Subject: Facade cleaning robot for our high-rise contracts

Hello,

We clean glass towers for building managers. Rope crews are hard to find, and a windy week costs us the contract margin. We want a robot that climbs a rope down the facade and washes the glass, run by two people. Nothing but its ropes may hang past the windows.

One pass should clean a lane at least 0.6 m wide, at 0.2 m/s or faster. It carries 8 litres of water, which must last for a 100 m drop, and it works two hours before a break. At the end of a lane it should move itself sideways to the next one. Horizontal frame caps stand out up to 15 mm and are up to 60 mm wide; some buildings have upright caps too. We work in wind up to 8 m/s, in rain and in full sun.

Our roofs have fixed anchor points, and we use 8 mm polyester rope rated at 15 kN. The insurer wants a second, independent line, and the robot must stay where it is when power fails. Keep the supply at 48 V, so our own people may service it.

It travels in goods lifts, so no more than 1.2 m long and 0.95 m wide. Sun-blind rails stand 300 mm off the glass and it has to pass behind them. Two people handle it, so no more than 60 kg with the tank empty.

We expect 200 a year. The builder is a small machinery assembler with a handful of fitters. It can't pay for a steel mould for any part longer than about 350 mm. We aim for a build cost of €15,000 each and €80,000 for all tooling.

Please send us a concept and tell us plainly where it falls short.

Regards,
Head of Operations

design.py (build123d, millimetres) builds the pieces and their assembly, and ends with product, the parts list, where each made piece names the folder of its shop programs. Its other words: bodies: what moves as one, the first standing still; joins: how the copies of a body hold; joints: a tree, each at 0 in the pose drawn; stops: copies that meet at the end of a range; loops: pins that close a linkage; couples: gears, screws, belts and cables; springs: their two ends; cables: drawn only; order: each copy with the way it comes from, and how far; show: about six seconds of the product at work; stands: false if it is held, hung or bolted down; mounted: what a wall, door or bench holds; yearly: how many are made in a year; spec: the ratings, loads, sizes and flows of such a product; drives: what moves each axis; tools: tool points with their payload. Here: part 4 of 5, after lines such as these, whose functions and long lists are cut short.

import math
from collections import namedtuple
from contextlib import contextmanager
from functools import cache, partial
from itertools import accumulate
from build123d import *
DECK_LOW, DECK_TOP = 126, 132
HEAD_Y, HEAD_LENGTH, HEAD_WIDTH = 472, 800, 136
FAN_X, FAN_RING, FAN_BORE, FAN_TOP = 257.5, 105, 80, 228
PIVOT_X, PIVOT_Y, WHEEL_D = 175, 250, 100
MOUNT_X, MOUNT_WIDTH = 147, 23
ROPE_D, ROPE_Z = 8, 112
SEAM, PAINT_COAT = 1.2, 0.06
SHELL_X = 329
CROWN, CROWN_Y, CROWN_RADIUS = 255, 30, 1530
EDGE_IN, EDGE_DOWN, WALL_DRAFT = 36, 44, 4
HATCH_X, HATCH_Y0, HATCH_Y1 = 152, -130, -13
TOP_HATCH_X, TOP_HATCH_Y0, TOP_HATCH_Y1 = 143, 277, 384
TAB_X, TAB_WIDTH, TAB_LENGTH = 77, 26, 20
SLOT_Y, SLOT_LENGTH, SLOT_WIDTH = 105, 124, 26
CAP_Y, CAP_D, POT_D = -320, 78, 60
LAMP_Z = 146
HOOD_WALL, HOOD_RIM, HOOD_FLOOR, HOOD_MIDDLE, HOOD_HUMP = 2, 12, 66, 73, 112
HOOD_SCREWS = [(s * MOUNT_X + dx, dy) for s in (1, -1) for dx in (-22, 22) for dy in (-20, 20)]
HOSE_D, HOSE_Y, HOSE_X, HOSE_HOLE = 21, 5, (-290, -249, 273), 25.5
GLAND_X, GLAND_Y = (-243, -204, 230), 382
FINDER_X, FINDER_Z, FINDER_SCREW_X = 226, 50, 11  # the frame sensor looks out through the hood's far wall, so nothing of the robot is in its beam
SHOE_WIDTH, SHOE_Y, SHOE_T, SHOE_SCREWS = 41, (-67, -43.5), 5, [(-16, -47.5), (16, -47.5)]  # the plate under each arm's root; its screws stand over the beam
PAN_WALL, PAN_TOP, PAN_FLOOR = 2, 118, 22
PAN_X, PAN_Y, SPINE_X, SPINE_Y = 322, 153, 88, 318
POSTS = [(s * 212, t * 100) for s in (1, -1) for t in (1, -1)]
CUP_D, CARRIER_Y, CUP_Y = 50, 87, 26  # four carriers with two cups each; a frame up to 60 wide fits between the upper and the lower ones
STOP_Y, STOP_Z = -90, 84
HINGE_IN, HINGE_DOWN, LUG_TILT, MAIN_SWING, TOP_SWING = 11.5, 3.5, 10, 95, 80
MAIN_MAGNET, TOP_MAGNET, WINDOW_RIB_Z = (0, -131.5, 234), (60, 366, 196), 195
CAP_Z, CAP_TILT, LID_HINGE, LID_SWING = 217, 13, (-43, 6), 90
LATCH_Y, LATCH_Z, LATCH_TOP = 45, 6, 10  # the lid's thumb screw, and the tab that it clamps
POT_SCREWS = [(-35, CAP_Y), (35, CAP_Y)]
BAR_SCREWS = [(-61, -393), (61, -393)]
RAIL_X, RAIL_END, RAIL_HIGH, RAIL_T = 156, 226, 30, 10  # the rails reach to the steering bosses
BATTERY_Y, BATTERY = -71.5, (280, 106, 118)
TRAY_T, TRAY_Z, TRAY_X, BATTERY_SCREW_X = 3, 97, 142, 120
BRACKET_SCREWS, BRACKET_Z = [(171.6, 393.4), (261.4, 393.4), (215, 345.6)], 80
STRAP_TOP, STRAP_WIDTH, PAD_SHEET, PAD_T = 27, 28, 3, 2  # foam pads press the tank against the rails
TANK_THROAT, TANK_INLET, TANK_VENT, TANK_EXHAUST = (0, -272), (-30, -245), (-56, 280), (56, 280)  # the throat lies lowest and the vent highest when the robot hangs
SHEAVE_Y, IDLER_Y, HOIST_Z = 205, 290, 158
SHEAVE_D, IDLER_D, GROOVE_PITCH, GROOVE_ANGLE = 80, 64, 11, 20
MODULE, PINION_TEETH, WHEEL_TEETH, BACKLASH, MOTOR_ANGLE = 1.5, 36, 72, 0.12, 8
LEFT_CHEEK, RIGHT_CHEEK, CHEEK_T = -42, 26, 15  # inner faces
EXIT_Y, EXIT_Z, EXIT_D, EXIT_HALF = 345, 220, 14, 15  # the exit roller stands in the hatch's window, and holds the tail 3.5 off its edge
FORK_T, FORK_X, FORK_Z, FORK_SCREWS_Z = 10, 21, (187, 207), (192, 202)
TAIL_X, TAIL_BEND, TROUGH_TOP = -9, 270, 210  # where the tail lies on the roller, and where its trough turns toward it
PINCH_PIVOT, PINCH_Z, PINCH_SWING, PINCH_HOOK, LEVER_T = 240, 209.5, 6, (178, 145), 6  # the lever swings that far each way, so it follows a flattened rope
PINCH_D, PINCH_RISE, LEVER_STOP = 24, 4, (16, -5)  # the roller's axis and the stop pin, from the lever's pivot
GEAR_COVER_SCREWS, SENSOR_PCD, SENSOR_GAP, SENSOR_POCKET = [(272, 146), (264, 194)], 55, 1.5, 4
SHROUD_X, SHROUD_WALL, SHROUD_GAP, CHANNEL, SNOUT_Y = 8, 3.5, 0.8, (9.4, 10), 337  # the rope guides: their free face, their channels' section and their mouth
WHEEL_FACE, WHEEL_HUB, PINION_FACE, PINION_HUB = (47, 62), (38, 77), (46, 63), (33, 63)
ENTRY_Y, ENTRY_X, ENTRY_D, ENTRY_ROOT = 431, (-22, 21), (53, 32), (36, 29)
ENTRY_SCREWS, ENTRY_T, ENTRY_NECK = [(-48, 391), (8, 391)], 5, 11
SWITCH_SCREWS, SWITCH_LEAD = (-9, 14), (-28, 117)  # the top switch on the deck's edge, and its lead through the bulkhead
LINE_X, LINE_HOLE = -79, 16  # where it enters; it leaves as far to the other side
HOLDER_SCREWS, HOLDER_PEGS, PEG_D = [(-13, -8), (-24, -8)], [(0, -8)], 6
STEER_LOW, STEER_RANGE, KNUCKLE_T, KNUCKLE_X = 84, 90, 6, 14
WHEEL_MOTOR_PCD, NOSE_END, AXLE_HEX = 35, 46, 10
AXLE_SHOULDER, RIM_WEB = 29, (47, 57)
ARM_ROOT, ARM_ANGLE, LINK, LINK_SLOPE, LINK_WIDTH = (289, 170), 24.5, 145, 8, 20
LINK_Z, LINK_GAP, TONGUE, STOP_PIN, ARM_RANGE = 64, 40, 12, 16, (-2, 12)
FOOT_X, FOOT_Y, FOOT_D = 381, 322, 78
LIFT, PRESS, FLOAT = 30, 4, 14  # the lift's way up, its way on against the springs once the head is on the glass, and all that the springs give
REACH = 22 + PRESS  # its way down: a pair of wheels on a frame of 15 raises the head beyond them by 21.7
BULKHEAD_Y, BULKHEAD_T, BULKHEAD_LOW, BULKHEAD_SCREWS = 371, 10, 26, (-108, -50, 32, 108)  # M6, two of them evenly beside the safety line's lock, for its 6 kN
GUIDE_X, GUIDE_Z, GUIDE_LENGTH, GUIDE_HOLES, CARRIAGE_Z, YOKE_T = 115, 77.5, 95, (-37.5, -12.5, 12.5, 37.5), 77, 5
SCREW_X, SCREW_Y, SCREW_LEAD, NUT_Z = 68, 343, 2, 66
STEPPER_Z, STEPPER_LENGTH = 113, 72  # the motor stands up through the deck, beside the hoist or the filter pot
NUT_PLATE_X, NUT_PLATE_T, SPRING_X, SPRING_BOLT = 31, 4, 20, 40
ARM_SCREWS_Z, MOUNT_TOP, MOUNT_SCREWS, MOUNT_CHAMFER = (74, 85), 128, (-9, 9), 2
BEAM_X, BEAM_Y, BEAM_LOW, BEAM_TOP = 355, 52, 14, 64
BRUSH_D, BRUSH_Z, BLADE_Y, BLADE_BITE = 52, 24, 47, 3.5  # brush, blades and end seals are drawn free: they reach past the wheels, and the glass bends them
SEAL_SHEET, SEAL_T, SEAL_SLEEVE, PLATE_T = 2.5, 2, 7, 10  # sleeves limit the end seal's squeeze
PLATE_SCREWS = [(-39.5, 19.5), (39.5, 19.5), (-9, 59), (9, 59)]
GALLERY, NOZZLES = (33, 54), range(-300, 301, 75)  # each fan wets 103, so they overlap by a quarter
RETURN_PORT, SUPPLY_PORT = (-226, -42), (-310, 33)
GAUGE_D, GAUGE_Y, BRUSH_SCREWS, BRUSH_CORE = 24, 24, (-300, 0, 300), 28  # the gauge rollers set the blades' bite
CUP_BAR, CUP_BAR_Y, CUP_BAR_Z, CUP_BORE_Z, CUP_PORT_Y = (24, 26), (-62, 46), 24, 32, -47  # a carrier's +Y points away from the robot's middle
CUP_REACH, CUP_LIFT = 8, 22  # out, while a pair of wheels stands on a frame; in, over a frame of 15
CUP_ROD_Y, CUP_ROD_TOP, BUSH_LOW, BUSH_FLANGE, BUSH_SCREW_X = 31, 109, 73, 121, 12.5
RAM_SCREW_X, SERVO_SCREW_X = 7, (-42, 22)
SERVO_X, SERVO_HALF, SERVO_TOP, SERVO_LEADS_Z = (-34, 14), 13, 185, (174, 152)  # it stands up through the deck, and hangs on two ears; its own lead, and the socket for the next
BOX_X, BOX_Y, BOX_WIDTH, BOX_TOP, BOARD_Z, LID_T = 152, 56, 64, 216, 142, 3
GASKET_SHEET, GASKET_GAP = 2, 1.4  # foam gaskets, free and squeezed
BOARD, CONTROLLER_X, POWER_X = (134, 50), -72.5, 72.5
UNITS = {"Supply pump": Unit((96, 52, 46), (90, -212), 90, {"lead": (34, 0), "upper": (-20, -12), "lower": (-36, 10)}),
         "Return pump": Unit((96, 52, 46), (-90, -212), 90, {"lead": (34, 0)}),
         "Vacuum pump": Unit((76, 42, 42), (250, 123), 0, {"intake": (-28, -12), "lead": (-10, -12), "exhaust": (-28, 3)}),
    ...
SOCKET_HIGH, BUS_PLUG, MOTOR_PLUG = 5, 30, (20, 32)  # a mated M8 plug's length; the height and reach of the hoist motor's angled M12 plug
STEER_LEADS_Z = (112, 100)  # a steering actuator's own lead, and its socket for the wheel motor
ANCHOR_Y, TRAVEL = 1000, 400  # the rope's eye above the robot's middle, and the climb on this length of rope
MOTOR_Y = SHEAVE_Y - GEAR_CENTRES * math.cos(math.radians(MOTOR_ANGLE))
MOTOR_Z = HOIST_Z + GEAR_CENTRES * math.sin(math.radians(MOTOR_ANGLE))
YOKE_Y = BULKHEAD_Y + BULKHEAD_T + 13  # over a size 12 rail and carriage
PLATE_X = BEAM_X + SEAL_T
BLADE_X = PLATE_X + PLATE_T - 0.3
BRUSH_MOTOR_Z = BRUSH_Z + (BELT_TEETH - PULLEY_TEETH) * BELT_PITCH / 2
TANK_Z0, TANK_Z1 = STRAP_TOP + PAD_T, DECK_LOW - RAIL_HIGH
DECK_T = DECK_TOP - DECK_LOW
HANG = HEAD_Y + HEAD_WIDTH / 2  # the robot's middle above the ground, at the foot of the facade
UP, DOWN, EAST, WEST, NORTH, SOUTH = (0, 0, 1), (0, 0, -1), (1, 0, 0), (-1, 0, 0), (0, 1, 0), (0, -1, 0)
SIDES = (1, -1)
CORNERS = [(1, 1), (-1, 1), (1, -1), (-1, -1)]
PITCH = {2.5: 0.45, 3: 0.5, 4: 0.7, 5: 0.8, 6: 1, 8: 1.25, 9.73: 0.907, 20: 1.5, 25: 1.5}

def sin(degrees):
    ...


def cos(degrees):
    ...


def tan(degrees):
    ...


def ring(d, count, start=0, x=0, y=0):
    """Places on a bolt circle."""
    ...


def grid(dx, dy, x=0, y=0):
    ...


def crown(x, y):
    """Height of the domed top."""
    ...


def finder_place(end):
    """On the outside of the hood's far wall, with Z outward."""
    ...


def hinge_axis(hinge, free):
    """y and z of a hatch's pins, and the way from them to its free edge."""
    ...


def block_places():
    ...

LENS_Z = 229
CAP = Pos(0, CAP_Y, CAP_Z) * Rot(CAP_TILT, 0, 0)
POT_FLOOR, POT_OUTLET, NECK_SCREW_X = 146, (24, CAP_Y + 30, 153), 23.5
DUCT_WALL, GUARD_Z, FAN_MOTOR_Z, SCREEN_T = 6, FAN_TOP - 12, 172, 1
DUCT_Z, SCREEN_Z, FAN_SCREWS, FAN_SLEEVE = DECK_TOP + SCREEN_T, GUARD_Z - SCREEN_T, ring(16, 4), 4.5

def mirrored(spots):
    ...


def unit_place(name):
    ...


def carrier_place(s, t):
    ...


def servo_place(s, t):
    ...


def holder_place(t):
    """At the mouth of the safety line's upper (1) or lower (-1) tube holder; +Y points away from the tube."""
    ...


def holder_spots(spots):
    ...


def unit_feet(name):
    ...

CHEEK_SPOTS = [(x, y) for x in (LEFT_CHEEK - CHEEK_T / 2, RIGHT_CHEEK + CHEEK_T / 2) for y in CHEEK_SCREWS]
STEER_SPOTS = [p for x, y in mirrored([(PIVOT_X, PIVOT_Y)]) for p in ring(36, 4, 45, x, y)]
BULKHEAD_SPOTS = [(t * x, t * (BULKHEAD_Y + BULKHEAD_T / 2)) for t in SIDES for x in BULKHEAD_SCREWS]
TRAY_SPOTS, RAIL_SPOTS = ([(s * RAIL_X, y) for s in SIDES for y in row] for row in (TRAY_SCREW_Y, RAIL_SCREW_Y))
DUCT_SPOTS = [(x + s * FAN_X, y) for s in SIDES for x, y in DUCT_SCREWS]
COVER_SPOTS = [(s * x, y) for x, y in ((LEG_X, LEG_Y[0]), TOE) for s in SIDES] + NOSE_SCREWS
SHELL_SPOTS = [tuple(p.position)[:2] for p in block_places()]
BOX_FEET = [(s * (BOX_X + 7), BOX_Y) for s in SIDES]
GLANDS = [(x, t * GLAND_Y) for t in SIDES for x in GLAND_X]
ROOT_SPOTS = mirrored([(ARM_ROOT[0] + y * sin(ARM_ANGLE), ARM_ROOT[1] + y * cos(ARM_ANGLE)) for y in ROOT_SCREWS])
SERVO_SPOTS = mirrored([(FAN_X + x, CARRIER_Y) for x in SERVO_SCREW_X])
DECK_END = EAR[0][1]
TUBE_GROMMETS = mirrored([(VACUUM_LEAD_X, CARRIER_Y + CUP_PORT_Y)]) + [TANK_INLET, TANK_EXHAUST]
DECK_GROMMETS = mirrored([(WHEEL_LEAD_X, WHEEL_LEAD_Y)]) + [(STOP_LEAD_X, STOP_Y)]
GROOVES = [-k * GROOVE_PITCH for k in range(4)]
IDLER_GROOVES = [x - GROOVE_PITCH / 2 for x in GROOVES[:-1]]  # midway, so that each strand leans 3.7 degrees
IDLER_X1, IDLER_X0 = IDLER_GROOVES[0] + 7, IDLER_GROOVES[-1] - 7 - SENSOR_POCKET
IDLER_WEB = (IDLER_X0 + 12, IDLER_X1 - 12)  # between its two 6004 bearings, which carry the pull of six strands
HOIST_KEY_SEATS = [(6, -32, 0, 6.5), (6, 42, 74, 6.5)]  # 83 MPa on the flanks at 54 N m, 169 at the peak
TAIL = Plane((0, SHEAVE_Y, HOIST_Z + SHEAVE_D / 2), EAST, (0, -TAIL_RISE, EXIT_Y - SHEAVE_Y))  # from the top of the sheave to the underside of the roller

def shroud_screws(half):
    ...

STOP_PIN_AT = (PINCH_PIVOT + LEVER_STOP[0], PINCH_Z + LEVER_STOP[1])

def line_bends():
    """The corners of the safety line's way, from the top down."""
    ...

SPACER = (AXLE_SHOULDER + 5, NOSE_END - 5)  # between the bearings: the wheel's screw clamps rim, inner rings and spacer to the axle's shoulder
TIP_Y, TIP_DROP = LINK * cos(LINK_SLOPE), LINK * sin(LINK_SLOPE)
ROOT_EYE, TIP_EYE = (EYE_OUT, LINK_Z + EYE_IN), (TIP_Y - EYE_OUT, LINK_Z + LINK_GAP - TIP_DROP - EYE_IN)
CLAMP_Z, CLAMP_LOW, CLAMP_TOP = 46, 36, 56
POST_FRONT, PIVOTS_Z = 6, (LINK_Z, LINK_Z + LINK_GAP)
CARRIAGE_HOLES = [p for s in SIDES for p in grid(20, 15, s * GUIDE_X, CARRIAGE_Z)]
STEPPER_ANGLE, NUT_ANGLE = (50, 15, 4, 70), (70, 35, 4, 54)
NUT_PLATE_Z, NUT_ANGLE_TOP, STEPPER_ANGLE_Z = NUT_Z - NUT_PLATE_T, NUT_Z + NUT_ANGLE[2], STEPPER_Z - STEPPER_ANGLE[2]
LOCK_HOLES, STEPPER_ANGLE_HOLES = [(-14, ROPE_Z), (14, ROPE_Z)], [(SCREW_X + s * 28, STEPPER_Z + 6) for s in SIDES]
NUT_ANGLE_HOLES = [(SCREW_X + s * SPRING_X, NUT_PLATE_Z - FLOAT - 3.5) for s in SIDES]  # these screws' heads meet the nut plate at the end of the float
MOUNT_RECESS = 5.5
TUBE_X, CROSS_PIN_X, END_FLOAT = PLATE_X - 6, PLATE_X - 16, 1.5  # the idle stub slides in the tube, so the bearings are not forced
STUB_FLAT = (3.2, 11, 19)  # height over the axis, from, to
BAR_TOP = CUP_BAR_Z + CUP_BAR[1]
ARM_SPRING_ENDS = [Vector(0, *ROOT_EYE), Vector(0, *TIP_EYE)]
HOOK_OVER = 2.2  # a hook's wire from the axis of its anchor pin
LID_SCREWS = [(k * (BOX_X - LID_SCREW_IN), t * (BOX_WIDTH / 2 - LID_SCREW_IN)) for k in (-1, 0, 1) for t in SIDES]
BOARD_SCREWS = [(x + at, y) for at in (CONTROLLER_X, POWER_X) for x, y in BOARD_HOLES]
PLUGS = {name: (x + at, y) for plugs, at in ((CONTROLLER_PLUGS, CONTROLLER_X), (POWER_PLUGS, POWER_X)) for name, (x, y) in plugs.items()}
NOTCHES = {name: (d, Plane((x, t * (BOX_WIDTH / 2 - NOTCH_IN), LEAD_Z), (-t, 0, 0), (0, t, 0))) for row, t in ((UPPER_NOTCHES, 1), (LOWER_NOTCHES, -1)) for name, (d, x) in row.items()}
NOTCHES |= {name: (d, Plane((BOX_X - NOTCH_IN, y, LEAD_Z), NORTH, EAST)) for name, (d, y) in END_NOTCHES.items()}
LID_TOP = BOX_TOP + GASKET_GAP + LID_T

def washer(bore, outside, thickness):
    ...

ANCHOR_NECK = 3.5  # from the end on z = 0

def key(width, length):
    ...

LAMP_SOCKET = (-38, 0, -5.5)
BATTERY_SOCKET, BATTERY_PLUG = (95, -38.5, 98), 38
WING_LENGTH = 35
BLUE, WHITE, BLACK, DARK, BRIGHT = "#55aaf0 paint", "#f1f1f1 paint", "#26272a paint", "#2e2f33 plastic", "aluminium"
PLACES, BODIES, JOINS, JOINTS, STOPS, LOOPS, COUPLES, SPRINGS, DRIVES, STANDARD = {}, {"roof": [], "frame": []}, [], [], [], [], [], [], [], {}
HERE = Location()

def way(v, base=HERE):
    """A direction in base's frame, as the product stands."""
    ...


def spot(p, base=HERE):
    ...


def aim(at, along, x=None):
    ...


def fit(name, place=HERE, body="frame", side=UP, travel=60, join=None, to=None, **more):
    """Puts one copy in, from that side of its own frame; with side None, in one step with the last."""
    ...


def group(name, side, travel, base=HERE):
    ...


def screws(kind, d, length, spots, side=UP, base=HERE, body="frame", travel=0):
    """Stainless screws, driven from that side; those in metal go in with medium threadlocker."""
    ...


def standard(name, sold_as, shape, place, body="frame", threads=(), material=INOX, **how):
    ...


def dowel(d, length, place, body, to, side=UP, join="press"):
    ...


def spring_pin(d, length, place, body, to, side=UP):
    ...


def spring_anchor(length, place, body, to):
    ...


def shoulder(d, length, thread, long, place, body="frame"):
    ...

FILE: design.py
def shim(bore, outside, thickness, place, body="frame", side=UP, travel=70):
    return standard(f"Ring {bore}x{outside}x{thickness}", f"{'spacer sleeve' if thickness > 2 else 'flat ring'} {bore} x {outside} x {thickness}", partial(washer, bore, outside, thickness), place, body, side=side, travel=travel)


def keys(seats, base, body):
    for width, z0, z1, floor in seats:
        standard(f"Key {width}x{z1 - z0}", f"parallel key DIN 6885 A {width} x {width} x {z1 - z0}", partial(key, width, z1 - z0), base * aim((floor, 0, (z0 + z1) / 2), EAST, UP), body, material="steel C45", travel=10)


def bearing(name, place, seat, outer_body, inner_body, side=UP):
    fit(f"Bearing {name} outer", place, outer_body, side, 40, "press", seat)
    return fit(f"Bearing {name} inner", place, inner_body, None)


def joint(name, kind, on, at, axis, span=None, base=HERE, moves=None, **more):
    JOINTS.append({"name": name, "type": kind, "on": on, "moves": moves or name, "at": spot(at, base), "axis": way(axis, base), **({"range": list(span)} if span else {}), **more})


def stops(name, *ends):
    STOPS.extend({"joint": name, "at": at, "between": [a, b]} for at, a, b in ends)


def drive(name, case, output, rated, peak, speed, **more):
    DRIVES.append({"joint": name, "by": [case, output], "rated": rated, "peak": peak, "speed": speed, **more})


def level(spots, z):
    return [(x, y, z) for x, y in spots]

def across(spots, x):
    return [(x, y, z) for y, z in spots]


def along_x(y, z, turn=0):
    """A frame whose Z is the glass's X."""
    return aim((0, y, z), EAST, NORTH) * Rot(0, 0, turn)


def fit_hoist():
    shaft_at, motor_at, idler_at = along_x(SHEAVE_Y, HOIST_Z, 180 - MOTOR_ANGLE), along_x(MOTOR_Y, MOTOR_Z), along_x(IDLER_Y, HOIST_Z)
    pinion_at, outside = motor_at * Rot(0, 0, 180 / PINION_TEETH - MOTOR_ANGLE), LEFT_CHEEK - CHEEK_T
    lever_x, roller_z, reach = outside - 0.3, PINCH_Z + PINCH_RISE, 20
    right = fit("Right cheek")
    right_ring = bearing("6004", shaft_at * Pos(0, 0, RIGHT_CHEEK), right, "frame", "hoist", DOWN)
    shaft = fit("Hoist shaft", shaft_at, "hoist", DOWN, 60, "press", right_ring)
    keys(HOIST_KEY_SEATS[:1], shaft_at, "hoist")
    sheave = fit("Sheave", shaft_at, "hoist", DOWN, 70)
    idler_pin = fit("Idler pin", idler_at, side=DOWN)
    with group("idler", WEST, 60):
        idler = fit("Idler", idler_at, "idler")
        bearing("6004", idler_at * Pos(0, 0, IDLER_WEB[1]), idler, "idler", "frame")
        shim(20, 25, round(IDLER_WEB[1] - IDLER_WEB[0]), idler_at * Pos(0, 0, IDLER_WEB[0]), side=DOWN)
        bearing("6004", idler_at * Pos(0, 0, IDLER_X0), idler, "idler", "frame", DOWN)
    shim(20, 25, IDLER_X0 - LEFT_CHEEK, idler_at * Pos(0, 0, LEFT_CHEEK), side=DOWN)
    with group("left cheek", WEST, 30):
        left = fit("Left cheek")
        JOINS.append([bearing("6004", shaft_at * Pos(0, 0, LEFT_CHEEK - 12), left, "frame", "hoist"), shaft, "press"])
        stop_pin = spring_pin(4, 20, along_x(*STOP_PIN_AT) * Pos(0, 0, lever_x - LEVER_T), "frame", left, DOWN)
        spring_anchor(reach + CHEEK_T, along_x(*PINCH_HOOK) * Pos(0, 0, lever_x - reach), "frame", left)
    for end, half in ENDS.items():
        fit(f"{end.title()} rope guide", side=(0, 0, half), travel=70)
        screws("TAPPING", 4.2, 32, across(shroud_screws(half), outside), WEST)
    with group("exit fork", UP, 40):
        fork = fit("Exit fork", aim((0, EXIT_Y + FORK_T / 2, 0), SOUTH, EAST))
        fit("Exit roller", along_x(EXIT_Y, EXIT_Z), "exit roller", NORTH, 20)
        dowel(5, 40, along_x(EXIT_Y, EXIT_Z) * Pos(0, 0, -20), "frame", fork)
    for x, side in ((outside, WEST), (RIGHT_CHEEK + CHEEK_T, EAST)):
        screws("ISO4762", 4, 25, [(x, EXIT_Y, z) for z in FORK_SCREWS_Z], side)
    lever_at = along_x(PINCH_PIVOT, PINCH_Z) * Pos(0, 0, lever_x - LEVER_T)
    lever = fit("Pinch lever", lever_at, "pinch lever", DOWN, 30)
    shim(8.2, 14, 3.5, lever_at * Pos(0, 0, -3.6), side=DOWN, travel=20)
    shoulder(8, 10, 6, 11, aim((outside, PINCH_PIVOT, PINCH_Z), WEST))
    spring_anchor(reach, along_x(PINCH_HOOK[0], PINCH_Z) * Pos(0, 0, lever_x - reach), "pinch lever", lever)
    fit("Pinch roller", along_x(SHEAVE_Y, roller_z), "pinch roller", NORTH, 30)
    shoulder(8, 30, 6, 11, aim((lever_x, SHEAVE_Y, roller_z), EAST), "pinch lever")
    hooks = [(lever_x - reach + ANCHOR_NECK, PINCH_HOOK[0], z) for z in (PINCH_HOOK[1] - HOOK_OVER, PINCH_Z + HOOK_OVER)]
    spring = fit("Pinch spring", aim(hooks[0], UP, NORTH), side=NORTH, travel=15)  # its loops slide over the anchors' ends
    SPRINGS.append({"copy": spring, "from": ["frame", spot(hooks[0])], "to": ["pinch lever", spot(hooks[1])]})
    motor, output = fit("Hoist motor", motor_at, side=DOWN), fit("Hoist motor shaft", pinion_at, "hoist pinion", None)
    screws("ISO4762", 5, 25, across(ring(70, 4, 45, MOTOR_Y, MOTOR_Z), RIGHT_CHEEK + CHEEK_T), EAST)
    keys(HOIST_KEY_SEATS[1:], shaft_at, "hoist")
    wheel = fit("Gear wheel", shaft_at, "hoist", travel=40)
    shim(6.4, 26, 2, shaft_at * Pos(0, 0, WHEEL_HUB[1]), "hoist")
    screws("ISO4762", 6, 14, [(0, 0, WHEEL_HUB[1] + 2)], base=shaft_at, body="hoist")
    pinion = fit("Pinion", pinion_at, "hoist pinion", travel=40)
    shim(5.3, 20, 1.5, pinion_at * Pos(0, 0, PINION_HUB[1]), "hoist pinion")
    screws("ISO4762", 5, 12, [(0, 0, PINION_HUB[1] + 1.5)], base=pinion_at, body="hoist pinion")
    fit("Gear cover", side=EAST, travel=45)
    screws("ISO4762", 4, 16, across(GEAR_COVER_SCREWS, RIGHT_CHEEK + CHEEK_T + 9), EAST)
    for name in ("Travel sensor", "Nut M8"):
        fit(name, aim((outside, IDLER_Y - SENSOR_PCD / 2, HOIST_Z), WEST), travel=20)
    for name, y, z in (("hoist", SHEAVE_Y, HOIST_Z), ("hoist pinion", MOTOR_Y, MOTOR_Z), ("idler", IDLER_Y, HOIST_Z), ("exit roller", EXIT_Y, EXIT_Z)):
        joint(name, "hinge", "frame", (0, y, z), EAST)
    joint("pinch lever", "hinge", "frame", (outside, PINCH_PIVOT, PINCH_Z), WEST, (-PINCH_SWING, PINCH_SWING))
    joint("pinch roller", "hinge", "pinch lever", (GROOVES[-1], SHEAVE_Y, roller_z), EAST)
    stops("pinch lever", (-PINCH_SWING, lever, stop_pin), (PINCH_SWING, lever, stop_pin))
    COUPLES.append({"follows": "hoist pinion", "drive": "hoist", "ratio": -WHEEL_TEETH / PINION_TEETH, "between": [pinion, wheel]})
    COUPLES.append({"follows": "climb", "drive": "hoist", "ratio": math.pi * SHEAVE_D / 360, "drum": sheave})
    drive("hoist", motor, output, 54, 110, 360, brake=True)


def fit_entry():
    fit("Entry bracket", Pos(0, 0, DECK_LOW - ENTRY_T), side=NORTH)
    screws("ISO7380", 5, 10, level(ENTRY_SCREWS, DECK_LOW - ENTRY_T), DOWN)
    fit("Top switch", travel=20)
    screws("ISO7380", 2.5, 8, [(x, DECK_END + 3, DECK_LOW + DECK_T / 2) for x in SWITCH_SCREWS], NORTH)
    for name, x in zip(("Large entry roller", "Small entry roller"), ENTRY_X):
        fit(name, Pos(x, ENTRY_Y, ROPE_Z), name.lower(), DOWN)
        shoulder(8, 20, 6, 14, aim((x, ENTRY_Y, DECK_LOW - ENTRY_T), DOWN))
        fit("Lock nut", Pos(x, ENTRY_Y, DECK_LOW), travel=12)
        joint(name.lower(), "hinge", "frame", (x, ENTRY_Y, ROPE_Z), UP)


def facing(y):
    """A plate that stands across the robot's end: its X is -X, its Y is Z, and its Z points outward."""
    return aim((0, y, 0), NORTH, WEST)


def fit_lift(end, base):
    head, slider, screw_body, outer = f"{end} head", f"{end} lift", f"{end} lift screw", BULKHEAD_Y + BULKHEAD_T
    bulkhead = fit("Bulkhead", base * facing(BULKHEAD_Y))
    for s in SIDES:
        fit("Guide rail", base * facing(outer) * Pos(s * GUIDE_X, GUIDE_Z))
        screws("ISO4762", 3, 10, [(s * GUIDE_X, GUIDE_Z + z, 3.5) for z in GUIDE_HOLES], base=base * facing(outer))
        fit("Carriage", base * facing(outer) * Pos(s * GUIDE_X, CARRIAGE_Z), head, SOUTH, 70)
    with group(f"{end} yoke", NORTH, 80, base):
        fit("Yoke", base * facing(YOKE_Y), head)
        angle = fit("Nut angle", base * aim((SCREW_X, YOKE_Y, NUT_ANGLE_TOP), EAST, SOUTH), head, EAST)
        heads = screws("ISO4762", 4, 10, [(x, YOKE_Y - NUT_ANGLE[2], z) for x, z in NUT_ANGLE_HOLES], SOUTH, base, head)
        for s in SIDES:
            fit("Mount arm", base * Pos(s * MOUNT_X, 0), head, NORTH)
            screws("ISO4762", 5, 16, [(s * MOUNT_X, YOKE_Y, z) for z in ARM_SCREWS_Z], SOUTH, base, head)
    screws("ISO7380", 3, 8, level(CARRIAGE_HOLES, YOKE_T), base=base * facing(YOKE_Y), body=head)
    at = base * Pos(SCREW_X, SCREW_Y)
    plate = fit("Nut plate", at * Pos(0, 0, NUT_PLATE_Z), slider, SOUTH, 80)
    lead_nut = fit("Lift nut", at, slider)
    screws("ISO7380", 3, 8, level(ring(16, 4, 45), NUT_Z + 3.5), base=at, body=slider)
    for x in (SPRING_X, -SPRING_X):
        spring = fit("Head spring", at * Pos(x, 0, NUT_Z - SPRING_BOLT), slider, DOWN, 50)
        shoulder(8, SPRING_BOLT, 6, 11, at * aim((x, 0, NUT_Z), DOWN), head)
        fit("Lock nut", at * Pos(x, 0, NUT_ANGLE_TOP), head, travel=12)
        SPRINGS.append({"copy": spring, "from": [head, spot((x, 0, NUT_Z - SPRING_BOLT), at)], "to": [slider, spot((x, 0, NUT_PLATE_Z), at)]})
    with group(f"{end} lift motor", UP, 100, base):
        motor, lead = fit("Lift motor", at), fit("Lift screw", at, screw_body, None)
        fit("Stepper angle", base * aim((SCREW_X, BULKHEAD_Y, STEPPER_ANGLE_Z), WEST, SOUTH), side=SOUTH, travel=100)
        screws("ISO7380", 3, 8, level(grid(31, 31), STEPPER_ANGLE_Z), DOWN, at)
    screws("ISO4762", 4, 12, [(x, BULKHEAD_Y - STEPPER_ANGLE[2], z) for x, z in STEPPER_ANGLE_HOLES], SOUTH, base)
    if end == "upper":
        for lock_at in (HERE, Pos(LINE_X, 0)):  # on the working rope, and on the safety line
            fit("Rope lock", lock_at, side=SOUTH)
            screws("ISO4762", 5, 20, [(x, outer, z) for x, z in LOCK_HOLES], NORTH, lock_at)
    joint(slider, "slide", "frame", (0, 0, NUT_Z), UP, (-REACH, LIFT), at)
    joint(f"{end} float", "slide", slider, (0, outer, CARRIAGE_Z), UP, (0, FLOAT), base, head)
    joint(screw_body, "hinge", "frame", (0, 0, STEPPER_Z), UP, base=at)
    stops(slider, (-REACH, plate, bulkhead), (LIFT, plate, bulkhead))
    stops(f"{end} float", (0, angle, plate), (FLOAT, heads[0], plate))
    COUPLES.append({"follows": screw_body, "drive": slider, "ratio": -360 / SCREW_LEAD, "between": [lead, lead_nut], "unit": True})
    drive(slider, motor, lead, 100, 150, 20)


def corner_name(s, t):
    return f"{'upper' if t > 0 else 'lower'} {'right' if s > 0 else 'left'}"


def pivot_place(s, t):
    return Pos(s * PIVOT_X, t * PIVOT_Y) * Rot(0, 0, 90 - 90 * s)


def fit_wheel(s, t):
    name, base = corner_name(s, t), pivot_place(s, t)
    steer, wheel, axle_at = f"{name} steering", f"{name} wheel", base * aim((0, 0, WHEEL_D / 2), EAST, DOWN)
    case, output = fit("Steering actuator", base), fit("Steering output", base, steer, None)
    fit("Knuckle", base * aim((KNUCKLE_X, 0, STEER_LOW), SOUTH, WEST), steer, NORTH, 20)
    screws("ISO4762", 3, 12, level(ring(20, 3, 180), STEER_LOW - KNUCKLE_T), DOWN, base, steer)
    with group(f"{name} axle", UP, 20, axle_at):
        housing = fit("Axle housing", axle_at, steer)
        rings = [bearing("6801", axle_at * Pos(0, 0, AXLE_SHOULDER), housing, steer, wheel, DOWN)]
        shim(12.1, 14.5, SPACER[1] - SPACER[0], axle_at * Pos(0, 0, SPACER[0]), wheel, travel=20)
        rings.append(bearing("6801", axle_at * Pos(0, 0, SPACER[1]), housing, steer, wheel))
        axle = fit("Axle", axle_at, wheel, DOWN)
        JOINS.extend([axle, r, "press"] for r in rings)
    motor, shaft = fit("Wheel motor", axle_at, steer, DOWN, 40), fit("Wheel motor shaft", axle_at, wheel, None)
    screws("ISO4762", 3, 16, level(ring(WHEEL_MOTOR_PCD, 4, 45), 19), base=axle_at, body=steer)
    shim(12, 15, 1, axle_at * Pos(0, 0, NOSE_END), wheel, travel=15)
    with group(wheel, UP, 40, axle_at):
        rim = fit("Rim", axle_at, wheel)
        fit("Tyre", axle_at, wheel, join="glue", to=rim)
    shim(4.3, 16, 1, axle_at * Pos(0, 0, RIM_WEB[1]), wheel)
    screws("ISO7380", 4, 10, [(0, 0, RIM_WEB[1] + 1)], base=axle_at, body=wheel)
    fit("Hub cap", axle_at, wheel, join="glue", to=rim)
    fit("Bus plug", steering_ports(s, t)[1], travel=10)
    joint(steer, "hinge", "frame", (0, 0, STEER_LOW), (0, 0, s * t), (0, STEER_RANGE), base)
    joint(wheel, "hinge", steer, (0, 0, 40), (0, 0, s), base=axle_at)
    drive(steer, case, output, 5, 11, 90)
    drive(wheel, motor, shaft, 3, 6, 300)


def fit_outrigger(s, t):
    name, hand, half_turn = f"{corner_name(s, t)} arm", s * t, Rot(0, 0, 90 - 90 * t)
    kind, base = "Right" if hand > 0 else "Left", half_turn * Pos(hand * ARM_ROOT[0], ARM_ROOT[1]) * Rot(0, 0, -hand * ARM_ANGLE)
    upper, foot = f"{name} link", f"{name} foot"
    root, links = fit("Arm root", base * along_x(0, 0) * Pos(0, 0, -TONGUE / 2)), []
    fit("Spring eye", base * Pos(0, POST_FRONT, ROOT_EYE[1]), side=NORTH, travel=30)
    for body, z in ((name, LINK_Z), (upper, LINK_Z + LINK_GAP)):
        at = base * Pos(0, 0, z) * Rot(-LINK_SLOPE, 0, 0)
        links.append((body, at, fit("Link", at, body, NORTH, 40)))
        joint(body, "hinge", "frame", (0, 0, z), EAST, ARM_RANGE if body == name else None, base)
    a, b = ARM_SPRING_ENDS
    spring = fit("Arm spring", base * aim(a, b - a, EAST), travel=LINK)  # hooked in
    fit(f"{kind} arm tip", half_turn, foot, (hand * sin(ARM_ANGLE), cos(ARM_ANGLE), 0), 40)
    pins = [spring_pin(4, 20, at * aim((-LINK_WIDTH / 2, y, 0), EAST), body, link) for body, at, link in links for y in (0, STOP_PIN, LINK)]
    SPRINGS.append({"copy": spring, "from": ["frame", spot(a, base)], "to": [foot, spot(b, base)]})
    under = half_turn * Pos(hand * FOOT_X, FOOT_Y)
    with group(foot, DOWN, 30):
        fit("Ball unit", under, foot, DOWN, join="press", to=fit("Foot", under, foot))
    shim(6.2, 10, 30, under * Pos(0, 0, 32), foot, travel=35)
    shim(6.4, 16, 1.5, under * Pos(0, 0, 62), foot, travel=10)
    screws("ISO4762", 6, 45, [(0, 0, 63.5)], base=under, body=foot)
    fit("Nut M4", under * aim((-hand * 29, 0, CLAMP_Z), (hand, 0, 0), UP), foot, EAST, 30)
    fit("Wing screw", under * aim((-hand * (5 + WING_LENGTH), 0, CLAMP_Z), (-hand, 0, 0), NORTH), foot, travel=40)
    joint(foot, "hinge", name, (0, TIP_Y, LINK_Z - TIP_DROP), EAST, base=base)
    LOOPS.append({"between": [upper, foot], "at": spot((0, TIP_Y, LINK_Z + LINK_GAP - TIP_DROP), base), "axis": way(EAST, base)})
    stops(name, *[(at, pins[1], root) for at in ARM_RANGE])


def fit_cups(s, t):
    """A servo draws the carrier in before a frame and sets it down behind it, while the carriers at the robot's other end hold on."""
    body, base, servo_at = f"{corner_name(s, t)} cups", carrier_place(s, t), servo_place(s, t)
    rods = (CUP_ROD_Y, -CUP_ROD_Y)
    for y in rods:
        fit("Cup bush", base * Pos(0, y), side=DOWN)
    screws("ISO4762", 4, 10, level(grid(2 * BUSH_SCREW_X, 2 * CUP_ROD_Y), BUSH_FLANGE), DOWN, base, travel=60)
    with group(body, DOWN, 170):
        bar = fit("Cup bar", base, body)
        for y, inward in zip(CUP_BAR_Y, SIDES):
            JOINS.append([screws("ISO4026", 8, 8, [(0, y, CUP_BORE_Z)], (0, -inward, 0), base, body)[0], bar, "glue"])  # thread sealant
        fit("Elbow 6", base * aim((0, CUP_PORT_Y, BAR_TOP), UP, (-s * t, 0, 0)), body, travel=15)
        screws("ISO4026", 6, 16, [(0, y, BAR_TOP + 9) for y in rods], base=base, body=body)
        for y in rods:
            fit("Cup rod", base * Pos(0, y), body, travel=15)
        servo, ram = fit("Cup servo", servo_at, travel=70), fit("Cup servo ram", servo_at, body, None)
        screws("ISO4762", 3, 35, [(side * RAM_SCREW_X, 0, CUP_BAR_Z) for side in SIDES], DOWN, base, body)
        for y in (CUP_Y, -CUP_Y):
            fit("Suction cup", base * Pos(0, y), body, DOWN, 15)
    joint(body, "slide", "frame", (0, 0, BUSH_LOW), UP, (-CUP_REACH, CUP_LIFT), base)
    stops(body, (-CUP_REACH, ram, servo), (CUP_LIFT, ram, servo))
    drive(body, servo, ram, 200, 300, 15)


def fit_head(end, t):
    head, roller, shaft_body, base = f"{end} head", f"{end} brush", f"{end} brush motor", Pos(0, t * HEAD_Y)
    turns, brush_at, motor_at = [base * Rot(0, 0, turn) for turn in (0, 180)], base * along_x(0, BRUSH_Z, 0), base * along_x(0, BRUSH_MOTOR_Z) * Pos(0, 0, PLATE_X + 6)
    beam = fit("Head beam", base, head)
    for x in NOZZLES:
        fit("Nozzle", base * aim((x, GALLERY[0], 45), DOWN), head, travel=10)
    for port, toward, tube in ((RETURN_PORT, WEST, 8), (SUPPLY_PORT, EAST, 6)):
        fit(f"Elbow {tube}", base * aim((*port, BEAM_TOP), UP, toward), head, travel=15)
    with group(roller, DOWN, 60):
        tube, stubs = fit("Brush tube", brush_at, roller), []
        for at in turns:
            stubs.append(fit("Brush stub", at * along_x(0, BRUSH_Z) * Pos(0, 0, PLATE_X), roller))
            spring_pin(3, 20, at * aim((CROSS_PIN_X, 0, BRUSH_Z - 10), UP), roller, stubs[-1])
        for turn in (0, 180):
            fit("Brush", brush_at * Rot(0, 0, turn), roller, NORTH, 30)
        screws("ISO4762", 4, 35, [(0, BRUSH_CORE / 2, z) for z in BRUSH_SCREWS], NORTH, brush_at, roller)
        for z in BRUSH_SCREWS:
            fit("Nut M4", brush_at * aim((0, -BRUSH_CORE / 2, z), SOUTH), roller, travel=15)
    for s in SIDES:
        fit("Blade", base * Pos(0, s * BLADE_Y), head, EAST, 2 * BLADE_X + 10)
    for at, stub in zip(turns, stubs):
        fit("End seal", at * along_x(0, 0) * Pos(0, 0, BEAM_X - (SEAL_SHEET - SEAL_T) / 2), head, travel=40)
        for y, z in PLATE_SCREWS:
            shim(4.3, SEAL_SLEEVE, SEAL_T, at * along_x(y, z) * Pos(0, 0, BEAM_X), head, travel=10)
        with group(f"{end} plate of {stub}", EAST, 90, at):
            plate = fit("End plate", at * Pos(PLATE_X, 0), head)
            JOINS.append([bearing("6001", at * along_x(0, BRUSH_Z) * Pos(0, 0, PLATE_X), plate, head, roller, DOWN), stub, "press"])
            if stub == stubs[0]:
                motor, shaft = fit("Brush motor", motor_at, head, DOWN, 40), fit("Brush motor shaft", motor_at, shaft_body, None)
                screws("ISO7380", 3, 10, level(ring(28, 4, 45), PLATE_T - 6), base=motor_at, body=head)
        for y, z in PLATE_SCREWS[:2]:
            shim(4.3, 16, 1, at * along_x(y, z) * Pos(0, 0, PLATE_X + PLATE_T), head, travel=10)  # it keeps a blade in its slot
        screws("ISO4762", 4, 20, across(PLATE_SCREWS[:2], PLATE_X + PLATE_T + 1) + across(PLATE_SCREWS[2:], PLATE_X + PLATE_T), EAST, at, head)
    pulleys = []
    for z, body in ((BRUSH_Z, roller), (BRUSH_MOTOR_Z, shaft_body)):
        at = base * along_x(0, z) * Pos(0, 0, PLATE_X + PLATE_T + 1)
        pulleys.append(fit("Pulley", at, body, travel=25))
        screws("ISO4026", 4, 5, [(STUB_FLAT[0] + 5, 0, 3.75)], EAST, at, body)
        joint(body, "hinge", head, (0, 0, 0), UP, base=at)
    loop = fit("Belt", base * along_x(0, 0) * Pos(0, 0, PLATE_X + PLATE_T + 10.3), head, in_place="wound")  # it goes on together with its pulleys
    for side, at in zip(("right", "left"), turns):
        gauge, gauge_at = f"{end} {side} gauge roller", at * along_x(GAUGE_Y, GAUGE_D / 2) * Pos(0, 0, PLATE_X + PLATE_T)
        fit("Gauge roller", gauge_at, gauge, travel=20)
        shoulder(6, 10, 5, 9.5, gauge_at, head)
        joint(gauge, "hinge", head, (0, 0, 5), UP, base=gauge_at)
    hood_at = turns[t < 0]
    with group(f"{end} hood", UP, 110):
        fit(f"{end.title()} hood", hood_at, head)
        for x in HOSE_X:
            fit("Hood gland", base * Pos(x, t * HOSE_Y, HOOD_HUMP + PAINT_COAT), head, travel=15)
            fit("Gland nut", base * aim((x, t * HOSE_Y, HOOD_HUMP - HOOD_WALL), DOWN), head, travel=15)
        fit("Frame sensor", hood_at * finder_place(t).location * Pos(0, 0, -HOOD_WALL), head, DOWN, 20)
        screws("ISO7380", 3, 8, [(s * FINDER_SCREW_X, 0, 2 * PAINT_COAT) for s in SIDES], base=hood_at * finder_place(t).location, body=head)
    screws("ISO7380", 3, 6, level(HOOD_SCREWS, HOOD_FLOOR + PAINT_COAT), base=base, body=head)
    for s in SIDES:
        fit("Arm shoe", hood_at * Pos(s * MOUNT_X, 0, BEAM_TOP), head, travel=20)
        screws("ISO4762", 3, 8, level(SHOE_SCREWS, BEAM_TOP + SHOE_T), base=hood_at * Pos(s * MOUNT_X, 0), body=head)
    COUPLES.append({"follows": shaft_body, "drive": roller, "between": pulleys, "belt": loop})
    drive(roller, motor, shaft, 1.1, 2.2, 2100)  # what the belt carries; the motor gives 1.2


def fit_cover():
    cover = fit("Cover")
    with group("slot lens", DOWN, 40):
        fit("Status lamp", Pos(0, SLOT_Y, LENS_Z), side=DOWN, join="glue", to=fit("Slot lens", join="glue", to=cover))
    fit("Bus plug", LAMP_PORT, travel=10)
    for name, bow_name, rest, hinge, free, magnet, swing in (("Main hatch", "Middle bow", "Latch bow", HATCH_Y1, HATCH_Y0, MAIN_MAGNET, MAIN_SWING),
                                                             ("Top hatch", "Top bow", "Nose block", TOP_HATCH_Y0, TOP_HATCH_Y1, TOP_MAGNET, TOP_SWING)):
        body, (y, z, toward) = name.lower(), hinge_axis(hinge, free)
        lid = fit(name, body=body, side=DOWN, travel=130)
        catch = fit("Hatch catch", body=body, side=DOWN, join="glue", to=lid) if name == "Main hatch" else lid
        fit("Magnet", Pos(*magnet) * Pos(0, 0, 0.1), body, DOWN, 10, "glue", catch)
        carrier = fit(bow_name, side=DOWN, travel=130, join="glue", to=cover)
        for s in SIDES:
            dowel(3, 30, aim((s * 50, y, z), (s, 0, 0)), "frame", carrier, DOWN, "glue")
        with group(rest.lower(), DOWN, 130):
            seat = fit(rest, join="glue", to=cover)
            fit("Magnet", Pos(*magnet) * Pos(0, 0, -3.1), travel=10, join="glue", to=seat)
        joint(body, "hinge", "frame", (TAB_X, y, z), (toward, 0, 0), (0, swing), holds_by="hand")  # a hand holds it open; shut, its pair of magnets holds it
        stops(body, (0, catch, seat), (swing, lid, carrier))


def fit_filler():
    fit("Neck gasket", CAP * Pos(0, 0, -GASKET_GAP / 2 - 1), travel=20)
    with group("filler neck", UP, 60, CAP):
        neck = fit("Filler neck", CAP)
        fit("Nut M4", CAP * Pos(0, LATCH_Y, 0.1), side=DOWN, travel=10, join="glue", to=neck)
    screws("TAPPING", 2.9, 13, [(s * NECK_SCREW_X, 0, 4) for s in SIDES], base=CAP)
    fit("Filter cartridge", Pos(0, CAP_Y, POT_FLOOR), travel=100)
    with group("filler lid", UP, 30, CAP):
        lid = fit("Filler lid", CAP, "filler lid")
        seal = fit("Lid seal", CAP * Pos(0, 0, 1.65), "filler lid", DOWN, 10)
    dowel(3, 40, CAP * aim((-20, *LID_HINGE), EAST), "frame", neck, join="glue")
    fit("Thumb screw", CAP * Pos(0, LATCH_Y, LATCH_TOP), "thumb screw", travel=15)
    unscrewed = 360 * math.ceil(LATCH_TOP / PITCH[4])
    joint("thumb screw", "screw", "frame", (0, LATCH_Y, 0), UP, (0, unscrewed), CAP, pitch=PITCH[4], comes_out=True)
    joint("filler lid", "hinge", "frame", (0, *LID_HINGE), EAST, (0, LID_SWING), CAP, holds_by=[seal, neck], after={"thumb screw": unscrewed})
    stops("filler lid", (0, lid, neck), (LID_SWING, lid, neck))


def fit_control_box():
    at = Pos(0, BOX_Y)
    fit("Control box", at)
    screws("ISO4762", 4, 8, level(BOX_FEET, DECK_TOP + 3))
    fit("Controller board", at * Pos(CONTROLLER_X, 0, BOARD_Z))
    fit("Power board", at * Pos(POWER_X, 0, BOARD_Z))
    screws("TAPPING", 2.9, 9.5, level(BOARD_SCREWS, BOARD_Z + 1.6), base=at)
    for bore, middle in NOTCHES.values():
        fit(f"Slit grommet {bore}", at * middle.location, side=NORTH, travel=20)
    with group("box lid", UP, 60):
        lid = fit("Box lid", at * Pos(0, 0, LID_TOP - LID_T))
        fit("Box gasket", at * Pos(0, 0, BOX_TOP + GASKET_GAP - GASKET_SHEET), side=DOWN, travel=20, join="glue", to=lid)
    screws("TAPPING", 2.9, 13, level(LID_SCREWS, LID_TOP), base=at)


def unit_port(name, use):
    """The top of an outlet or socket."""
    entry = UNITS[name]
    return unit_place(name) * Pos(*(entry.outlets | entry.sockets)[use], entry.size[2] + SOCKET_HIGH)


def servo_ports(s, t):
    return [servo_place(s, t) * aim((SERVO_X[0], 0, z), WEST) for z in SERVO_LEADS_Z]


def steering_ports(s, t):
    return [pivot_place(s, t) * aim((-25 - SOCKET_HIGH, 0, z), WEST) for z in STEER_LEADS_Z]

STOP_AT = aim((PAN_X - (PAN_TOP - STOP_Z) * tan(3), STOP_Y, STOP_Z), (cos(3), 0, -sin(3)))
LAMP_PORT = Pos(0, SLOT_Y, LENS_Z) * aim(LAMP_SOCKET, EAST)
BATTERY_PORT = Pos(0, BATTERY_Y, TRAY_Z + TRAY_T) * aim(BATTERY_SOCKET, EAST, NORTH)
ENDS = {"upper": 1, "lower": -1}
POT_AIM = Vector(10, 45).normalized()

joint("climb", "cord", "roof", (0, ANCHOR_Y, ROPE_Z), SOUTH, (-TRAVEL, 0), moves="frame")
fit("Deck")
for name, spots in (("Deck grommet", DECK_GROMMETS), ("Tube grommet", TUBE_GROMMETS)):
    for k, (x, y) in enumerate(spots):
        fit(name, Pos(x, y, DECK_TOP), side=None if k else UP, travel=12)
fit("Battery tray", Pos(0, BATTERY_Y))
for s in SIDES:
    fit("Clinch nut", aim((s * BATTERY_SCREW_X, BATTERY_Y, TRAY_Z), DOWN), travel=10, join="press", to="Battery tray-1")
for s in SIDES:
    fit("Rail", along_x(0, 0) * Pos(0, 0, s * RAIL_X - RAIL_T / 2), side=SOUTH)
screws("ISO4762", 5, 20, level(TRAY_SPOTS, DECK_TOP + TRAY_T))
for x, y in POSTS:
    fit("Post", Pos(x, y), side=DOWN)
screws("ISO10642", 5, 16, level(POSTS + RAIL_SPOTS, DECK_TOP))
with group("hoist", UP, 120):
    fit_hoist()
screws("ISO4762", 6, 16, level(CHEEK_SPOTS, DECK_LOW), DOWN)
with group("line tube", DOWN, 60):
    fit("Tube holder", holder_place(1), side=NORTH, travel=20, join="glue", to=fit("Line tube"))  # epoxy, so that the line doesn't drag the tube to and fro
    fit("Tube holder", holder_place(-1), side=NORTH, travel=20)  # this end floats, and takes up the tube's scatter in length
screws("TAPPING", 4.2, 19, level(holder_spots(HOLDER_SCREWS), DECK_TOP))
fit("Filter pot")
screws("TAPPING", 4.2, 19, level(POT_SCREWS, DECK_LOW), DOWN)
fit("Filter seal", Pos(0, CAP_Y, POT_FLOOR + 4.35), travel=90)
fit("Port insert", Pos(*POT_OUTLET) * Pos(0, 0, -9), travel=15, join="glue", to="Filter pot-1")
fit("Elbow 8", aim(POT_OUTLET, UP, POT_AIM), travel=15)
fit_entry()
for end, t in ENDS.items():
    with group(f"{end} lift", DOWN, 170):
        fit_lift(end, Rot(0, 0, 90 - 90 * t))
screws("ISO10642", 6, 16, level(BULKHEAD_SPOTS, DECK_TOP))
for s, side in zip(SIDES, ("right", "left")):
    fit("Fan screen", Pos(s * FAN_X, 0, DECK_TOP))
    with group(f"{side} fan", UP, 110):
        duct = fit("Fan duct", Pos(s * FAN_X, 0))
        fit("Fan screen", Pos(s * FAN_X, 0, SCREEN_Z))
        guard = fit("Fan guard", Pos(s * FAN_X, 0), join="glue", to=duct)
        drive(f"{side} fan", fit("Fan motor", Pos(s * FAN_X, 0), side=DOWN, travel=100), fit(f"{side.title()} fan rotor", Pos(s * FAN_X, 0), f"{side} fan", None), 0.2, 0.3, 180000)
        for x, y in FAN_SCREWS:
            shim(3.2, FAN_SLEEVE, 3, Pos(s * FAN_X + x, y, GUARD_Z), travel=15)
        screws("ISO4762", 3, 8, level(FAN_SCREWS, GUARD_Z + 3), base=Pos(s * FAN_X, 0))
        fit("Cable bush", aim((s * FAN_X, -FAN_BORE / 2 - DUCT_WALL - 1.5, 190), SOUTH), travel=10, join="press", to=duct)
        fit("Fan cap", Pos(s * FAN_X, 0, GUARD_Z), travel=10, join="press", to=guard)
    joint(f"{side} fan", "hinge", "frame", (s * FAN_X, 0, FAN_MOTOR_Z), (0, 0, s))
screws("ISO4762", 3, 12, level(DUCT_SPOTS, DECK_LOW), DOWN)
for s, t in CORNERS:
    with group(f"{corner_name(s, t)} outrigger", DOWN, 140):
        fit_outrigger(s, t)
    fit_cups(s, t)
screws("ISO10642", 4, 12, level(SERVO_SPOTS, DECK_TOP))
screws("ISO10642", 6, 16, level(ROOT_SPOTS, DECK_TOP))
for name in UNITS:
    fit(name, unit_place(name))
    screws("ISO4762", 4, 8, level(unit_feet(name), DECK_TOP + 3))
    for use in UNITS[name].sockets:
        fit("Power plug" if use == "motor" else "Bus plug", unit_port(name, use), travel=10)
for s, t in CORNERS:
    fit("Bus plug", servo_ports(s, t)[1], travel=10)
fit_control_box()
fit("Battery", Pos(0, BATTERY_Y, TRAY_Z + TRAY_T), travel=130)
screws("ISO4762", 4, 12, [(s * BATTERY_SCREW_X, BATTERY_Y, TRAY_Z + TRAY_T + 7) for s in SIDES], travel=130)
fit("Battery plug", BATTERY_PORT, travel=10)
for s, t in CORNERS:
    with group(f"{corner_name(s, t)} wheel unit", DOWN, 140):
        fit_wheel(s, t)
    fit(f"{'Right' if s * t > 0 else 'Left'} corner bracket", Rot(0, 0, 90 - 90 * t), side=DOWN, travel=130)
screws("ISO10642", 3, 12, level(STEER_SPOTS, DECK_TOP))
screws("ISO4762", 4, 8, level(mirrored(BRACKET_SCREWS), DECK_LOW - 3), DOWN, travel=50)
for x, y in GLANDS:
    fit("Hose gland", Pos(x, y, DECK_TOP), travel=15)
with group("shell", UP, 140):
    fit("Shell")
    for place in block_places():
        fit("Shell block", place, side=DOWN, travel=30, join="glue", to="Shell-1")
    for s in SIDES:
        lean = Vector(s * cos(WALL_DRAFT), 0, sin(WALL_DRAFT))
        fit("Side lamp", aim(Vector(s * (SHELL_X - (LAMP_Z - DECK_TOP) * tan(WALL_DRAFT)), 0, LAMP_Z) + lean * 0.15, lean, NORTH), travel=10, join="glue", to="Shell-1")
screws("TAPPING", 4.2, 19, level(SHELL_SPOTS, DECK_LOW), DOWN)
fit("Lower bar")
screws("ISO4762", 5, 20, level(BAR_SCREWS, 146))
with group("tank", DOWN, 110):
    fit("Tank")
    for name, (x, y) in (("Throat seal", TANK_THROAT), ("Tank fitting", TANK_INLET), ("Tank fitting", TANK_EXHAUST), ("Tank vent", TANK_VENT)):
        fit(name, Pos(x, y, TANK_Z1), travel=12, join="press", to="Tank-1")
for end, (_, y) in zip(ENDS, POSTS):
    with group(f"{end} strap", DOWN, 30):
        fit("Tank pad", Pos(0, y, STRAP_TOP + (PAD_T - PAD_SHEET) / 2), travel=10, join="glue", to=fit("Tank strap", Pos(0, y)))
with group("belly pan", DOWN, 130):
    fit("Belly pan", Pos(0, 0, PAN_TOP) * Rot(180, 0, 0))
    fit("Stop button", STOP_AT, travel=40)
    fit("Stop button nut", STOP_AT * Pos(0, 0, -PAN_WALL - 5), side=DOWN, travel=35)
screws("ISO7380", 5, 16, level(POSTS, PAN_FLOOR), DOWN)
with group("cover", UP, 140):
    fit_cover()
screws("TAPPING", 4.2, 19, level(COVER_SPOTS, DECK_LOW), DOWN)
fit_filler()
for end, t in ENDS.items():
    with group(f"{end} head", DOWN, 130):
        fit_head(end, t)
    screws("ISO4762", 5, 65, [(s * MOUNT_X, t * HEAD_Y + y, MOUNT_TOP - MOUNT_RECESS) for s in SIDES for y in MOUNT_SCREWS], body=f"{end} head")
fit("Rope anchor", aim((0, ANCHOR_Y, ROPE_Z), NORTH, EAST), "roof")
fit("Safety line anchor", aim((LINE_X, ANCHOR_Y, ROPE_Z), NORTH, EAST), "roof")


# ================================================================ rope and conduits
# Each head's two tubes and the leads of its motor and frame sensor run on through the three conduits, where they are left undrawn
def run(d, finish, *corners, body="frame"):
    """A cable through the corners, which it rounds at three diameters or more; a name among them changes the body that carries it."""
    points = []
    for c in corners:
        if isinstance(c, str):
            body = c
        else:
            points.append((body, Vector(c)))
    through = [[points[0][0], spot(points[0][1]), way((points[1][1] - points[0][1]).normalized())]]
    for k in range(1, len(points) - 1):
        (_, a), (owner, b), (_, c) = points[k - 1:k + 2]
        u, v = (b - a).normalized(), (c - b).normalized()
        reach = min(max(3.6 * d * tan(u.get_angle(v) / 2), 2 * d), (b - a).length / (1 + (k > 1)) - 0.3, (c - b).length / (1 + (k < len(points) - 2)) - 0.3)
        through += [[owner, spot(b - u * reach), way(u)], [owner, spot(b + v * reach), way(v)]]
    return {"d": d, "finish": finish, "through": through + [[points[-1][0], spot(points[-1][1]), way((points[-1][1] - points[-2][1]).normalized())]]}


def ahead(place, by):
    return place * Pos(0, 0, by)


def lead_end(name, use):
    """Where a lead or tube leaves a unit's outlet, or the plug in its socket; Z runs along it."""
    port = unit_port(name, use)
    if use in UNITS[name].outlets:
        return port
    return port * aim((0, *MOTOR_PLUG[::-1]), NORTH) if use == "motor" else ahead(port, BUS_PLUG)


# each lead's way under the skin: how far it runs straight from its start, its corners, and how far it runs straight into its end
ROUTES = {
    "contactor": (5, [], 22),
    "coil return": (5, [(229, -133, 188)], 8),
    "battery plus": (17, [], 21),
    "battery minus": (26, [], 19),
    "hoist": (9, [], 20),
    "converter": (21, [(-21, 111, 212), (-144, 130, 221)], 10),
    "hoist motor": (7, [(52, 156, 225)], 8),
    "hoist encoder": (7, [(-51, 144, 226)], 14),
    "right fan": (52, [], 19),
    "right servos": (6, [(132, -183, 200)], 13),
    "right servo chain": (11, [(205, 35, 173)], 16),
    "right fan bus": (29, [], 16),
    "right lamp": (9, [(271, -84, 189)], 6),
    "left fan": (26, [(-102, 5, 189)], 21),
    "left servos": (6, [(-130, -185, 190)], 15),
    "left servo chain": (14, [], 16),
    "left fan bus": (28, [], 13),
    "left lamp": (15, [], 7),
    "supply": (7, [(-139, 108, 205), (-186, 104, 202)], 9),
    "hoist bus": (29, [(17, 138, 216)], 20),
    "valves": (11, [(50, 107, 217)], 8),
    "radio": (17, [], 22),
    "vacuum pump": (11, [(36, 112, 220)], 21),
    "return pump": (15, [(-145, -15, 196), (-148, -175, 207)], 10),
    "supply pump": (11, [(145, -13, 227), (146, -176, 207)], 10),
    "travel sensor": (44, [(-85, 234, 171)], 9),
    "top switch": (11, [(-87, 146, 216), (-62, 353, 157)], 20),
    "status": (14, [(-30, 11, 227), (0, 45, 229), (85, 55, 229)], 93),
    "upper right wheel": (6, [(-84, 222, 228), (36, 221, 237), (80, 253, 202)], 30),
    "upper left wheel": (32, [], 30),
    "lower right wheel": (16, [(84, -264, 180)], 29),
    "lower left wheel": (16, [(-77, -260, 184)], 29),
    "upper power": (10, [(-12, 154, 210), (-82, 163, 189)], 10),
    "upper bus": (5, [(-79, 140, 212)], 7),
    "upper lift": (36, [(35, 222, 231)], 5),
    "upper brush": (8, [(-43, 197, 239), (100, 237, 210)], 28),
    "upper frame sensor": (6, [(-56, 188, 233), (43, 228, 220)], 25),
    "lower power": (15, [(149, -13, 176), (141, -198, 192)], 20),
    "lower bus": (6, [(-145, -19, 211), (-142, -183, 216)], 9),
    "lower lift": (17, [], 5),
    "lower brush": (20, [], 26),
    "lower frame sensor": (15, [], 25),
    "upper return": (24, [(-172, 113, 223), (-145, 285, 159)], 50),
    "upper spray": (16, [(43, -219, 210), (-143, -178, 196), (-176, -34, 186), (-151, 121, 213)], 38),
    "lower spray": (25, [(-87, -317, 155)], 38),
    "vacuum": (23, [], 16),
    "exhaust": (25, [(184, 160, 204), (97, 264, 170)], 41),
    "upper right cups": (41, [], 36),
    "upper left cups": (11, [(95, 119, 214), (-126, 114, 224)], 27),
    "lower right cups": (27, [], 29),
    "lower left cups": (16, [(58, 95, 200), (28, 94, 218), (-160, 97, 217)], 31),
}


def over(name, d, start, end, finish="black rubber", then=()):
    """From start, along its route, to end; then."""
    first, corners, last = ROUTES[name]
    return run(d, finish, start.position, ahead(start, first).position, *corners, ahead(end, last).position, end.position, *then)


def from_box(name, end, finish="black rubber", then=()):
    """From its plug on a board, out through its grommet, and along its route."""
    (d, middle), (x, y) = NOTCHES[name], PLUGS[name]
    notch = Pos(0, BOX_Y) * middle.location
    inward = min(middle.to_local_coords(Vector(x, y)).Z, -4.5 * d)
    lead = run(d, finish, (x, y + BOX_Y, BOARD_Z + 1.6), ahead(notch, inward).position, notch.position)
    lead["through"] += over(name, d, notch, end, finish, then)["through"][1:]
    return lead


def rope():
    through = [["roof", spot((0, ANCHOR_Y, ROPE_Z)), way(SOUTH)], ["frame", spot((0, ENTRY_Y + 30, ROPE_Z)), way(SOUTH)], ["frame", spot((0, SNOUT_Y, ROPE_Z)), way((0, -1, 0.04))]]

    def wrap(x, y, z, radius, angles, turn=-1):
        through.extend(["frame", spot((x, y + radius * cos(a), z + radius * sin(a))), way((0, -turn * sin(a), turn * cos(a)))] for a in angles)

    for k, x in enumerate(GROOVES):
        wrap(x, SHEAVE_Y, HOIST_Z, SHEAVE_D / 2, (270, 210, 150, 90))
        if k < 3:
            wrap(IDLER_GROOVES[k], IDLER_Y, HOIST_Z, IDLER_D / 2, (85, 30, -30, -85))
    bend = Vector(GROOVES[-1], TAIL_BEND - SHEAVE_Y)
    onward = (Vector(TAIL_X, EXIT_Y - SHEAVE_Y) - bend).normalized()
    through += [["frame", spot(bend + v * reach, TAIL.location), way(v, TAIL.location)] for v, reach in ((Vector(NORTH), -23), (onward, 23), (onward, 60))]
    wrap(TAIL_X, EXIT_Y, EXIT_Z, (EXIT_D + ROPE_D) / 2, (-85, -30, 30, 83), 1)
    for y in (230, 170, 90):
        through.append(["frame", spot((TAIL_X * y / EXIT_Y, y, crown(0, y) + ROPE_D / 2 + 1.5)), way((-TAIL_X / EXIT_Y, -1, (y - CROWN_Y) / CROWN_RADIUS))])
    through += [["frame", spot((0, y, CROWN + ROPE_D / 2 + 1.5)), way(SOUTH)] for y in (0, 40 - HANG)]
    through += [["frame", spot((0, ROPE_D / 2 - HANG, CROWN + 42)), way(UP)]]
    return {"d": ROPE_D, "finish": "#ecebe6 plastic", "through": through}


def safety_line():
    """The robot slides along it. Its tail is tied to a ballast on the ground, so that a climb leaves no slack above the lock."""
    tail = [(-LINE_X, ROPE_D / 2 - HANG, z) for z in (ROPE_Z, ROPE_Z + 60)]
    return run(ROPE_D, DARK, (LINE_X, ANCHOR_Y, ROPE_Z), "frame", (LINE_X, BULKHEAD_Y, ROPE_Z), *line_bends(), (-LINE_X, -BULKHEAD_Y, ROPE_Z), *tail, body="roof")


def conduit(end, gland_x, hose_x):
    t = ENDS[end]
    a, b = Vector(gland_x, t * GLAND_Y, DECK_TOP + 16), Vector(hose_x, t * (HEAD_Y + HOSE_Y), HOOD_HUMP - 4)
    top = Vector((a.X + b.X) / 2, (a.Y + b.Y) / 2, 190)
    return {"d": HOSE_D, "finish": "#2b2b2e plastic", "through": [["frame", spot(a), way(UP)], ["frame", spot(top), way(Vector(b.X - a.X, b.Y - a.Y, -12).normalized())],
                                                                 [f"{end} head", spot(b + Vector(0, 0, 14)), way(DOWN)], [f"{end} head", spot(b), way(DOWN)]]}


def to_gland(k, t, x, y, z=94, aside=0):
    """Down through the deck, and along inside the corner bracket to the gland."""
    return [(x, t * y, z), *[(GLAND_X[k], t * (GLAND_Y + aside), high) for high in (z, DECK_TOP - 10)]]
